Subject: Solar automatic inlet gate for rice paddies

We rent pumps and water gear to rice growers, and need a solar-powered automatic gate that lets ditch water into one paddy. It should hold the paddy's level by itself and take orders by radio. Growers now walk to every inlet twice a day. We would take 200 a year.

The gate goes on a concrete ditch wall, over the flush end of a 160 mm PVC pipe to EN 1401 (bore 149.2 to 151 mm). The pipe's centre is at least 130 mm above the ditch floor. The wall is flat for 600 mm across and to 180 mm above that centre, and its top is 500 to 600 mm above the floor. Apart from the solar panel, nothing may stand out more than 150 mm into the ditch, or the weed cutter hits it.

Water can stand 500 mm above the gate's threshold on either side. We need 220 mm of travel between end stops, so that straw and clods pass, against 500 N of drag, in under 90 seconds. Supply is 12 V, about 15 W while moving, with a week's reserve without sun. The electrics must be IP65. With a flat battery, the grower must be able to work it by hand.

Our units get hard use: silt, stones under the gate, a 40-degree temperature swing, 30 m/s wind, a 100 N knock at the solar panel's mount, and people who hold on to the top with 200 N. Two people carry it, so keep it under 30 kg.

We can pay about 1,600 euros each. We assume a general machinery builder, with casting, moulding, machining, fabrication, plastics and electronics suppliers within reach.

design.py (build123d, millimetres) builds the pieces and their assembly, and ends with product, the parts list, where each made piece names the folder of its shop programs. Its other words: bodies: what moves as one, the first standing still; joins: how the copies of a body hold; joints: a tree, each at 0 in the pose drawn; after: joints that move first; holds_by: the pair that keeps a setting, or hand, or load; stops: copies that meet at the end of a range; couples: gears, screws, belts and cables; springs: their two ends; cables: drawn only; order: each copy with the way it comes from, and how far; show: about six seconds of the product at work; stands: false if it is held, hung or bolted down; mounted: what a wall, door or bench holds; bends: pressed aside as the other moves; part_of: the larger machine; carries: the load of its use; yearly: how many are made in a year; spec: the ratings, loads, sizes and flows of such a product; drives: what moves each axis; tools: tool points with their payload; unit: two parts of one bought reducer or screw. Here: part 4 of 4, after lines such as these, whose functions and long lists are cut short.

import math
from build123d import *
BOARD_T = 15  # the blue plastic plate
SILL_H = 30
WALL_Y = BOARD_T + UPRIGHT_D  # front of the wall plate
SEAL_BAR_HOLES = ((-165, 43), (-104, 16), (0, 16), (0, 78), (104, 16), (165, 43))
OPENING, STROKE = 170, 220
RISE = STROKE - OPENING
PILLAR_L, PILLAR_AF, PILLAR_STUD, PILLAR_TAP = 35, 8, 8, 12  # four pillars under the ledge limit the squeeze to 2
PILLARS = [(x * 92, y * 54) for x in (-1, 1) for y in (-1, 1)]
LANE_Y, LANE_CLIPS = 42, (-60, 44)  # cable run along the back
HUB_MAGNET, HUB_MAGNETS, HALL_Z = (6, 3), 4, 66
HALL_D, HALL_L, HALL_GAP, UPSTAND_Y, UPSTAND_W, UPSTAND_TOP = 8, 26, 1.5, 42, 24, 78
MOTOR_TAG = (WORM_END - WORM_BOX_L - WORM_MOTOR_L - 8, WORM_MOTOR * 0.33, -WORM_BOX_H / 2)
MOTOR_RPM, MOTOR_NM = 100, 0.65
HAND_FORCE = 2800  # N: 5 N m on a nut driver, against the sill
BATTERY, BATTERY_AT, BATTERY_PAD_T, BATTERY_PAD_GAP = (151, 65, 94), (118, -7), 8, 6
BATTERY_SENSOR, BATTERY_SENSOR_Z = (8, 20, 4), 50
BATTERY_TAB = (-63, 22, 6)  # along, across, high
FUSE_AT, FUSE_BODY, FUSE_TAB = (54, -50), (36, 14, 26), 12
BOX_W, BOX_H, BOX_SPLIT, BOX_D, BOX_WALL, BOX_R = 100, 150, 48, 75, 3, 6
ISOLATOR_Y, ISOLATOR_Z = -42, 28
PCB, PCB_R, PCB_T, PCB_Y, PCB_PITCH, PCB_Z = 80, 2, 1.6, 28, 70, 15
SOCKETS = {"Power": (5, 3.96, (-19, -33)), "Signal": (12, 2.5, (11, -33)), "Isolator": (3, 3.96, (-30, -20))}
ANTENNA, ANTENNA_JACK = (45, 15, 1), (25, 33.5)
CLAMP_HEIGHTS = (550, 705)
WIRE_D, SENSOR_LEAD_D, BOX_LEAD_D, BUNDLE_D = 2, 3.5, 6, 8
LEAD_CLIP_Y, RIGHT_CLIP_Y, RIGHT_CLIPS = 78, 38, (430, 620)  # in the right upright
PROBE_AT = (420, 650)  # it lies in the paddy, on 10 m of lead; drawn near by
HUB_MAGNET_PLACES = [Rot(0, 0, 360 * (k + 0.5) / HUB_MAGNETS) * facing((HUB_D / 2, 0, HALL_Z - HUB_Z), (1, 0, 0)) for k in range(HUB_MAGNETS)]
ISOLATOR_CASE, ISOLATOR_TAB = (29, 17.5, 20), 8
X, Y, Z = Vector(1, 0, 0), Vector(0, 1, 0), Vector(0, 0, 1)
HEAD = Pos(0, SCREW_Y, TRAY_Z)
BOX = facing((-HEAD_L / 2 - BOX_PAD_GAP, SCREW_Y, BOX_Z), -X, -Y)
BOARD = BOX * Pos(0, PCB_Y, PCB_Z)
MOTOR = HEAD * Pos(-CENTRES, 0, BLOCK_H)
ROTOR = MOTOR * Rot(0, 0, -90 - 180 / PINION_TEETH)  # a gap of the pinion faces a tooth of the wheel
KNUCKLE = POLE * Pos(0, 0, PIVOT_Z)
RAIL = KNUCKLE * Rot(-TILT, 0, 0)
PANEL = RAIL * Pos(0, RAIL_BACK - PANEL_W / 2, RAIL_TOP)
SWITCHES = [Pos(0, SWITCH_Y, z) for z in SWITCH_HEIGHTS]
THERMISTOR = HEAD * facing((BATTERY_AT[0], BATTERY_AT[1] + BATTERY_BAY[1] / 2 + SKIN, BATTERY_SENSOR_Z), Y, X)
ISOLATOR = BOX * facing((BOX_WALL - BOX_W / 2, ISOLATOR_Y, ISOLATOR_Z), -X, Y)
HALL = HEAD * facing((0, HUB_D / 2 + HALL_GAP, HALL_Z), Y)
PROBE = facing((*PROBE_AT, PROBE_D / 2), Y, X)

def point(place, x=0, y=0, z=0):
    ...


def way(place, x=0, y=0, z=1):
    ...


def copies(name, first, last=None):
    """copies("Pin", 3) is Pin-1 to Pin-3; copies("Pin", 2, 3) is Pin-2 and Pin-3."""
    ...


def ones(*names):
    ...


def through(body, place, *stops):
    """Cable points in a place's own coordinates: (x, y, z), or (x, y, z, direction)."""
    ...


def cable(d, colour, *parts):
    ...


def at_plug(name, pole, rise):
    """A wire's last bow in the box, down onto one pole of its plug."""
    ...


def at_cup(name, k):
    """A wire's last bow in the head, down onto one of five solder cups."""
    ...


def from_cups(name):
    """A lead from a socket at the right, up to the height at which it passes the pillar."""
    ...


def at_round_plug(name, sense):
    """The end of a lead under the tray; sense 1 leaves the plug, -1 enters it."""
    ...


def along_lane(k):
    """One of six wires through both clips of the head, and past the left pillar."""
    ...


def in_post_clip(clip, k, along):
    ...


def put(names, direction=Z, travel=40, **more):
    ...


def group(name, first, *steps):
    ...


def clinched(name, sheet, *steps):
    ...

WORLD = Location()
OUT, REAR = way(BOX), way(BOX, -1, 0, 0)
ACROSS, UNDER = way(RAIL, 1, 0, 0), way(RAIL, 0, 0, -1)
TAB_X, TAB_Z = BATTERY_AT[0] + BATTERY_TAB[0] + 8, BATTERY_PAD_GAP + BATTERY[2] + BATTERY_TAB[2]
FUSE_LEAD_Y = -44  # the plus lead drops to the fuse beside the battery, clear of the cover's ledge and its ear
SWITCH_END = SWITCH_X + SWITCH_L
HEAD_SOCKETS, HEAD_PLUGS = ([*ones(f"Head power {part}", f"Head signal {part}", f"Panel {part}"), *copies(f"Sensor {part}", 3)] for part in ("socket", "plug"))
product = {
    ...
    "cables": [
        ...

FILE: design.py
        cable(SENSOR_LEAD_D, "light grey", at_round_plug("probe", 1), through("frame", WORLD, (140, 88, 678), (184, 48, 660)), in_post_clip(1, 0, 1),
              through("frame", WORLD, (178, 64, 570), (180, WALL_Y + 10, 530), (230, 220, 430), (PROBE_AT[0] - 30, 250, 425), (PROBE_AT[0], 420, 200)), through("frame", PROBE, (0, 0, -40, Z), (0, 0, 0, Z))),
        cable(SENSOR_LEAD_D, "grey", through("frame", SWITCHES[0], (SWITCH_END, 0, 0, X), (SWITCH_END + 16, -10, 24, Z)), in_post_clip(1, 1, -1), through("frame", WORLD, (176, 44, 664), (124, 84, 678)),
              at_round_plug("open", -1)),
        cable(SENSOR_LEAD_D, "grey", through("frame", SWITCHES[1], (SWITCH_END, 0, 0, X), (SWITCH_END + 16, -10, 24, Z)), in_post_clip(0, 2, -1),
              through("frame", WORLD, (186, RIGHT_CLIP_Y, CLAMP_HEIGHTS[0], Z)), in_post_clip(1, 2, -1), through("frame", WORLD, (180, 36, 672), (96, 80, 682)), at_round_plug("shut", -1)),
        cable(WIRE_D, "red", through("frame", HEAD, (TAB_X, BATTERY_AT[1] - BATTERY_TAB[1], TAB_Z, X), (TAB_X + 14, FUSE_LEAD_Y, TAB_Z - 10, -Z), (TAB_X + 14, FUSE_LEAD_Y, PILLAR_L + 4, -Z),
                                     (FUSE_AT[0] + 27, FUSE_AT[1] + 3, 20, -Z), (FUSE_AT[0] + FUSE_BODY[0] / 2, FUSE_AT[1], 10, -X))),
        cable(WIRE_D, "red", through("frame", HEAD, (FUSE_AT[0] - FUSE_BODY[0] / 2, FUSE_AT[1], 10, -X), (-70, -42, 12), (-130, -24, 42), (-146, 26, 42)), at_cup("power", 4)),
        cable(WIRE_D, "black", through("frame", HEAD, (TAB_X, BATTERY_AT[1] + BATTERY_TAB[1], TAB_Z, X), (TAB_X + 14, 34, TAB_Z - 8), (TAB_X + 4, 36, 22, -Z)), along_lane(3),
              through("frame", HEAD, (-134, 34, 32)), at_cup("power", 0)),
        *[cable(WIRE_D, colour, through("frame", MOTOR, (MOTOR_TAG[0], side * MOTOR_TAG[1], MOTOR_TAG[2], -X)), through("frame", HEAD, (-168 + 3 * side, 26, 28), (-162, 42 + 3 * side, 32)), at_cup("power", cup))
          for colour, side, cup in (("yellow", 1, 2), ("brown", -1, 3))],
        cable(WIRE_D, "orange", from_cups("panel"), through("frame", HEAD, (PILLARS[-1][0], LANE_Y - 4, 20)), along_lane(2), through("frame", HEAD, (-134, 38, 36)), at_cup("power", 1)),
        cable(WIRE_D, "light grey", from_cups("probe"), through("frame", HEAD, (PILLARS[-1][0], LANE_Y + 1, 21)), along_lane(1), at_cup("signal", 1)),
        cable(WIRE_D, "grey", from_cups("open")[:1], through("frame", HEAD, (PILLARS[-1][0] + 4, LANE_Y + 3, 24), (74, LANE_Y, 14)), along_lane(5), at_cup("signal", 4)),
        cable(WIRE_D, "grey", from_cups("shut"), along_lane(0), at_cup("signal", 0)),
        cable(WIRE_D, "white", through("frame", THERMISTOR, (0, BATTERY_SENSOR[1] / 2, BATTERY_SENSOR[2] / 2, Y)), through("frame", HEAD, (PILLARS[-1][0], LANE_Y - 6, 10)), along_lane(4), at_cup("signal", 3)),
        cable(WIRE_D, "dark grey", through("frame", HALL, (0, 0, HALL_L, Z)), through("frame", HEAD, (-8, 56, HALL_Z, -X), (-100, LANE_Y, HALL_Z - 14)), at_cup("signal", 2)),
        *[cable(WIRE_D, "red", through("frame", ISOLATOR, (x, 0, -ISOLATOR_CASE[2] - ISOLATOR_TAB, -Z)), through("frame", BOX, (-13, ISOLATOR_Y + x + 2, ISOLATOR_Z + 10), (-27 - x, -18, 54)), at_plug("Isolator", pole, 6))
          for x, pole in ((-4.75, 3), (4.75, 1))],
        cable(1.2, "black", through("frame", BOARD, (*ANTENNA_JACK, PCB_T + 2, Z)), through("frame", BOX, (14, BOX_H / 2 - 12, 34), (6, BOX_H / 2 - BOX_WALL - ANTENNA[2], 38, Y))),
    ],
    "order": [
        clinched("left upright", "Left upright-1"),
        clinched("right upright", "Right upright-1"),
        clinched("roof", "Chamber roof-1"),
        clinched("sill bar", "Sill bar-1"),
        {"put": ones("Wall plate")},
        put(ones("Pipe spigot"), Y),
        put(copies("Anchor lug", 2) + copies("Wall pad", 6), Y),
        put(ones("Chamber floor"), -Y),
        put(["@roof"], -Y),
        put(["@sill bar"], -Y),
        put(copies("Floor rib", 2), -Z),
        put(["@left upright"], -X, 100),
        put(["@right upright"], X, 100),
        put(copies("Cap plate", 2)),
        put(ones("Frame gasket"), -Y),
        put(ones("Sill"), -Y),
        put(copies("Sill washer", 3), -Y),
        put(copies("Sill screw", 3), -Y),
        put(copies("Post", 2), -Y),
        put(copies("Post washer", 8), -Y),
        put(copies("Post screw", 8), -Y),
        put(ones("Top seal")),
        put(ones("Seal bar")),
        put(copies("Seal bar screw", len(SEAL_BAR_HOLES))),

        *[step for k, name in ((1, "open switch"), (2, "shut switch")) for step in (
            clinched(name, f"Switch bracket-{k}", put([f"Limit switch-{k}"], -Y), put(copies("Switch screw", 2 * k - 1, 2 * k), -Y)), put([f"@{name}"], -X, 60))],
        put(copies("Switch bracket screw", 4), X),
        put(["Lead clip-1", *copies("Bundle clip", 2)], -X),
        put(copies("Clip screw", 3), -X),
        *[group(name, [f"Guide bar-{k}"], put([f"Guide seal-{k}"], -Y, 20)) for k, name in ((1, "left guide"), (2, "right guide"))],
        group("bracket", ones("Nut bracket"), put(ones("Magnet block"), X), put(copies("Magnet block screw", 2), X), put(ones("Limit magnet"), X)),
        group("leaf", ones("Leaf"), put(["@bracket"], Y), put(copies("Bracket washer", 2), -Y), put(copies("Bracket screw", 2), -Y, 50), put(ones("Sill seal"), Y, 15), put(copies("Side seal", 2), Y, 10),
              put(["@left guide"], Y), put(["@right guide"], Y), put(copies("Guide screw", 6), Y, 50)),
        group("tube", ones("Nut cap"), put(ones("Screw tube"), -Z), put(ones("Tube plug"), -Z), put(ones("Nut cap ring")), put(ones("Conical seat")), put(ones("Spherical washer"))),
        group("motor", ones("Motor plate"), put(ones("Worm gearbox", "Motor", "Motor tags", "Motor shaft"), -Z), put(copies("Motor screw", 4)), put(ones("Pinion")), put(ones("Pinion screw"), way(ROTOR, 1, 0, 0), 20)),
        group("hub", ones("Drive hub"), *[put([copy], way(place), 10) for copy, place in zip(copies("Hub magnet", HUB_MAGNETS), HUB_MAGNET_PLACES)]),
        group("screw", ones("Lift screw"), put(ones("Stop collar"), Z, 160), put(ones("Collar pin"), -Y)),
        clinched("tray", "Tray-1", put(copies("Battery stop", 2)), put(HEAD_SOCKETS + ["Vent-1"], -Z), put(copies("Socket nut", 3) + copies("Small socket nut", 3) + ["Vent nut-1"])),
        group("head", ones("Bearing block"),
              put(copies("Dowel", 2)),
              put(ones("Thrust housing washer", "Thrust balls", "Thrust shaft washer"), -Z),
              put(ones("Shaft seal"), -Z),
              put(ones("Drive shaft"), -Z, 140),
              put(["Thrust housing washer-2", "Thrust balls-2", "Thrust shaft washer-2"], Z, 100),
              put(ones("Bearing spacer"), Z, 100),
              put(ones("Radial inner ring", "Radial outer ring"), Z, 100),
              put(ones("Bearing nut"), Z, 100),
              put(["@motor"], Z, 100),
              put(copies("Plate screw", 4)),
              put(ones("Wheel"), Z, 60),
              put(["@hub"], Z, 60),
              put(ones("Hub pin"), -Y),
              put(["Hall sensor nut-1"]),
              put(ones("Hall sensor"), Y),
              put(["Hall sensor nut-2"], Y),
              put(["@tray"], -Z, 200),
              put(copies("Block screw", 4), -Z),
              put(["@screw"], -Z),
              put(ones("Coupling pin"), -Y),
              put(["Hose clamp-2"], -Z, 450),
              put(["Boot-1", *copies("Boot cuff", 2)], -Z, 450),
              put(ones("Hose clamp"), -Z, 300),
              put(["@leaf"], -Z, 300),
              put(["Conical seat-2"], -Z, 250),
              put(["Spherical washer-2"], -Z, 250),
              put(ones("Lift nut"), -Z, 250),
              put(["@tube"], -Z, 200),
              put(copies("Nut washer", 4), -Z),
              put(copies("Nut screw", 4), -Z),
              put(copies("Bundle clip", 3, 4)),
              put(copies("Tray clip screw", 2)),
              put(ones("Fuse holder")),
              put(ones("Fuse holder screw"))),
        put(["@head"], Z, 560),
        put(copies("Tray bolt", 4)),
        put(ones("Battery pad")),
        put(copies("Battery buffer", 2)),
        put(ones("Battery"), Z, 100),
        put(ones("Battery strap"), Z, 120),
        put(copies("Strap screw", 2), Z, 120),
        put(ones("Battery sensor"), Y, 10),
        clinched("left end", "Left cover end-1"),
        clinched("ledge", "Cover ledge-1"),
        group("cover", ones("Cover"), put(["@ledge"], -Z, 60), put(["@left end"], -X), put(ones("Right cover end"), X), put(ones("Cap neck")), put(["Vent-2"], Y), put(["Vent nut-2"], -Y, 20),
              put(copies("Cover pillar", 4), -Z), put(ones("Cover gasket"), -Z, 60)),
        put(["@cover"], Z, 180),
        put(copies("Cover washer", 4), -Z),
        put(copies("Cover screw", 4), -Z),
        group("board", ones("Controller board"), put([f"{name} socket-1" for name in SOCKETS], OUT)),
        group("box", ones("Box base"), put(copies("Box gland", 2), -Z), put(copies("Gland nut", 2), Z, 10), put(ones("Antenna"), -Z, 5)),
        put(ones("Box pad"), OUT),
        put(["@box"], OUT),
        put(copies("Box washer", 4), OUT, 60),
        put(copies("Box screw", 4), OUT, 60),
        put(ones("Isolator"), -Y, 20),
        put(ones("Isolator boot", "Isolator nut"), REAR),
        put(["@board"], OUT, 60),
        put(copies("Board screw", 4), OUT, 60),
        put([f"{name} plug-1" for name in SOCKETS], OUT),
        put(ones("Box lid", "Lid seal"), OUT),
        put(["Box pin-1"], -Z, 30),
        put(["Box pin-2"], Z, 30),
        put(copies("Latch", 2), -Y),
        put(["Box pin-3"], -Z, 30),
        put(["Box pin-4"], Z, 30),
        group("release", ones("Release pin"), put(ones("Release knob"))),
        put(["@release"], Z, 130),
        group("cap", ones("Amber cap"), put(ones("Cap ring"), -Z, 20)),
        put(["@cap"]),
        group("pole", ones("Pole"), put(ones("Pole collar"), -Z, 200), put(ones("Pole head")), put(ones("Lead sleeve")), put(ones("Pole bush"), -Z)),
        put(copies("Clamp saddle", 2), X),
        put(["@pole"], X),
        put(copies("Clamp cap", 2), X),
        put(copies("Clamp screw", 4), X),
        group("rail", ones("Panel rail"), put(ones("Tilt lug"), way(RAIL, 0, 1, 0))),
        group("panel", ones("Panel frame", "Panel glass", "Panel backsheet", "Panel cells", "Junction box") + copies("Glazing tape", 2),
              {"put": copies("Panel bolt", 2), "path": [way(RAIL, 0, 0, 21), way(RAIL, 0, -20, 0), way(RAIL, 0, 0, -30)]}, put(["@rail"], UNDER), put(copies("Panel nut", 2), UNDER)),
        put(["@panel"], ACROSS),
        put(ones("Tilt washer"), ACROSS),
        put(ones("Tilt spring washer"), ACROSS),
        put(ones("Tilt bolt"), ACROSS),
        put(HEAD_PLUGS, -Z, 20),
        put(ones("Level sensor")),
        put(ones("Wall gasket"), Y, 60),
        put(copies("Anchor", 4), Y, 20),
        put(copies("Anchor washer", 4), -Y, 130),
        put(copies("Anchor nut", 4), -Y, 130),
    ],
    "show": [
        {"move": {"lift": -OPENING}, "seconds": 1.8},
        {"move": {"heading": 60, "tilt": -20}, "seconds": 1},
        {"move": {"lift": RISE}, "seconds": 2.2},
        {"move": {"lift": 0, "heading": 0, "tilt": 0}, "seconds": 1},
    ],
    "carries": [{"on": ["Leaf-1"], "newtons": 300, "way": [0, side, 0]} for side in (1, -1)],  # half a metre of water in the ditch, or in the paddy
    "stands": False,
    "mounted": [*copies("Anchor lug", 2), *copies("Wall pad", 6), *copies("Anchor", 4)],
    "part_of": "concrete ditch wall",
    "spec": {
        "grams": 21500,
        "volts": 12, "watts": 15, "ip": 65,
        "work": [{"drive": "motor", "by": "motor", "out": "lift", "travel": STROKE, "newtons": 500, "rated": 1000 * MOTOR_NM}],
        "loads": [{"on": "Panel frame-1", "newtons": 35, "way": way(RAIL), "at": point(PANEL)},  # wind of 30 m/s
                  {"on": "Pole head-1", "newtons": 100, "way": [0, -1, 0], "at": point(KNUCKLE)},  # a knock
                  {"on": "Tray-1", "newtons": 200, "way": [0, -1, 0], "at": point(HEAD)},  # someone holds on to the head
                  {"on": "Bearing block-1", "newtons": HAND_FORCE, "way": [0, 0, 1], "at": point(HEAD)},  # wound shut by hand
                  {"on": "Sill-1", "newtons": HAND_FORCE, "way": [0, 0, -1], "at": [0, -BOARD_T / 2, SILL_H]}],  # and onto a stone
    },
}
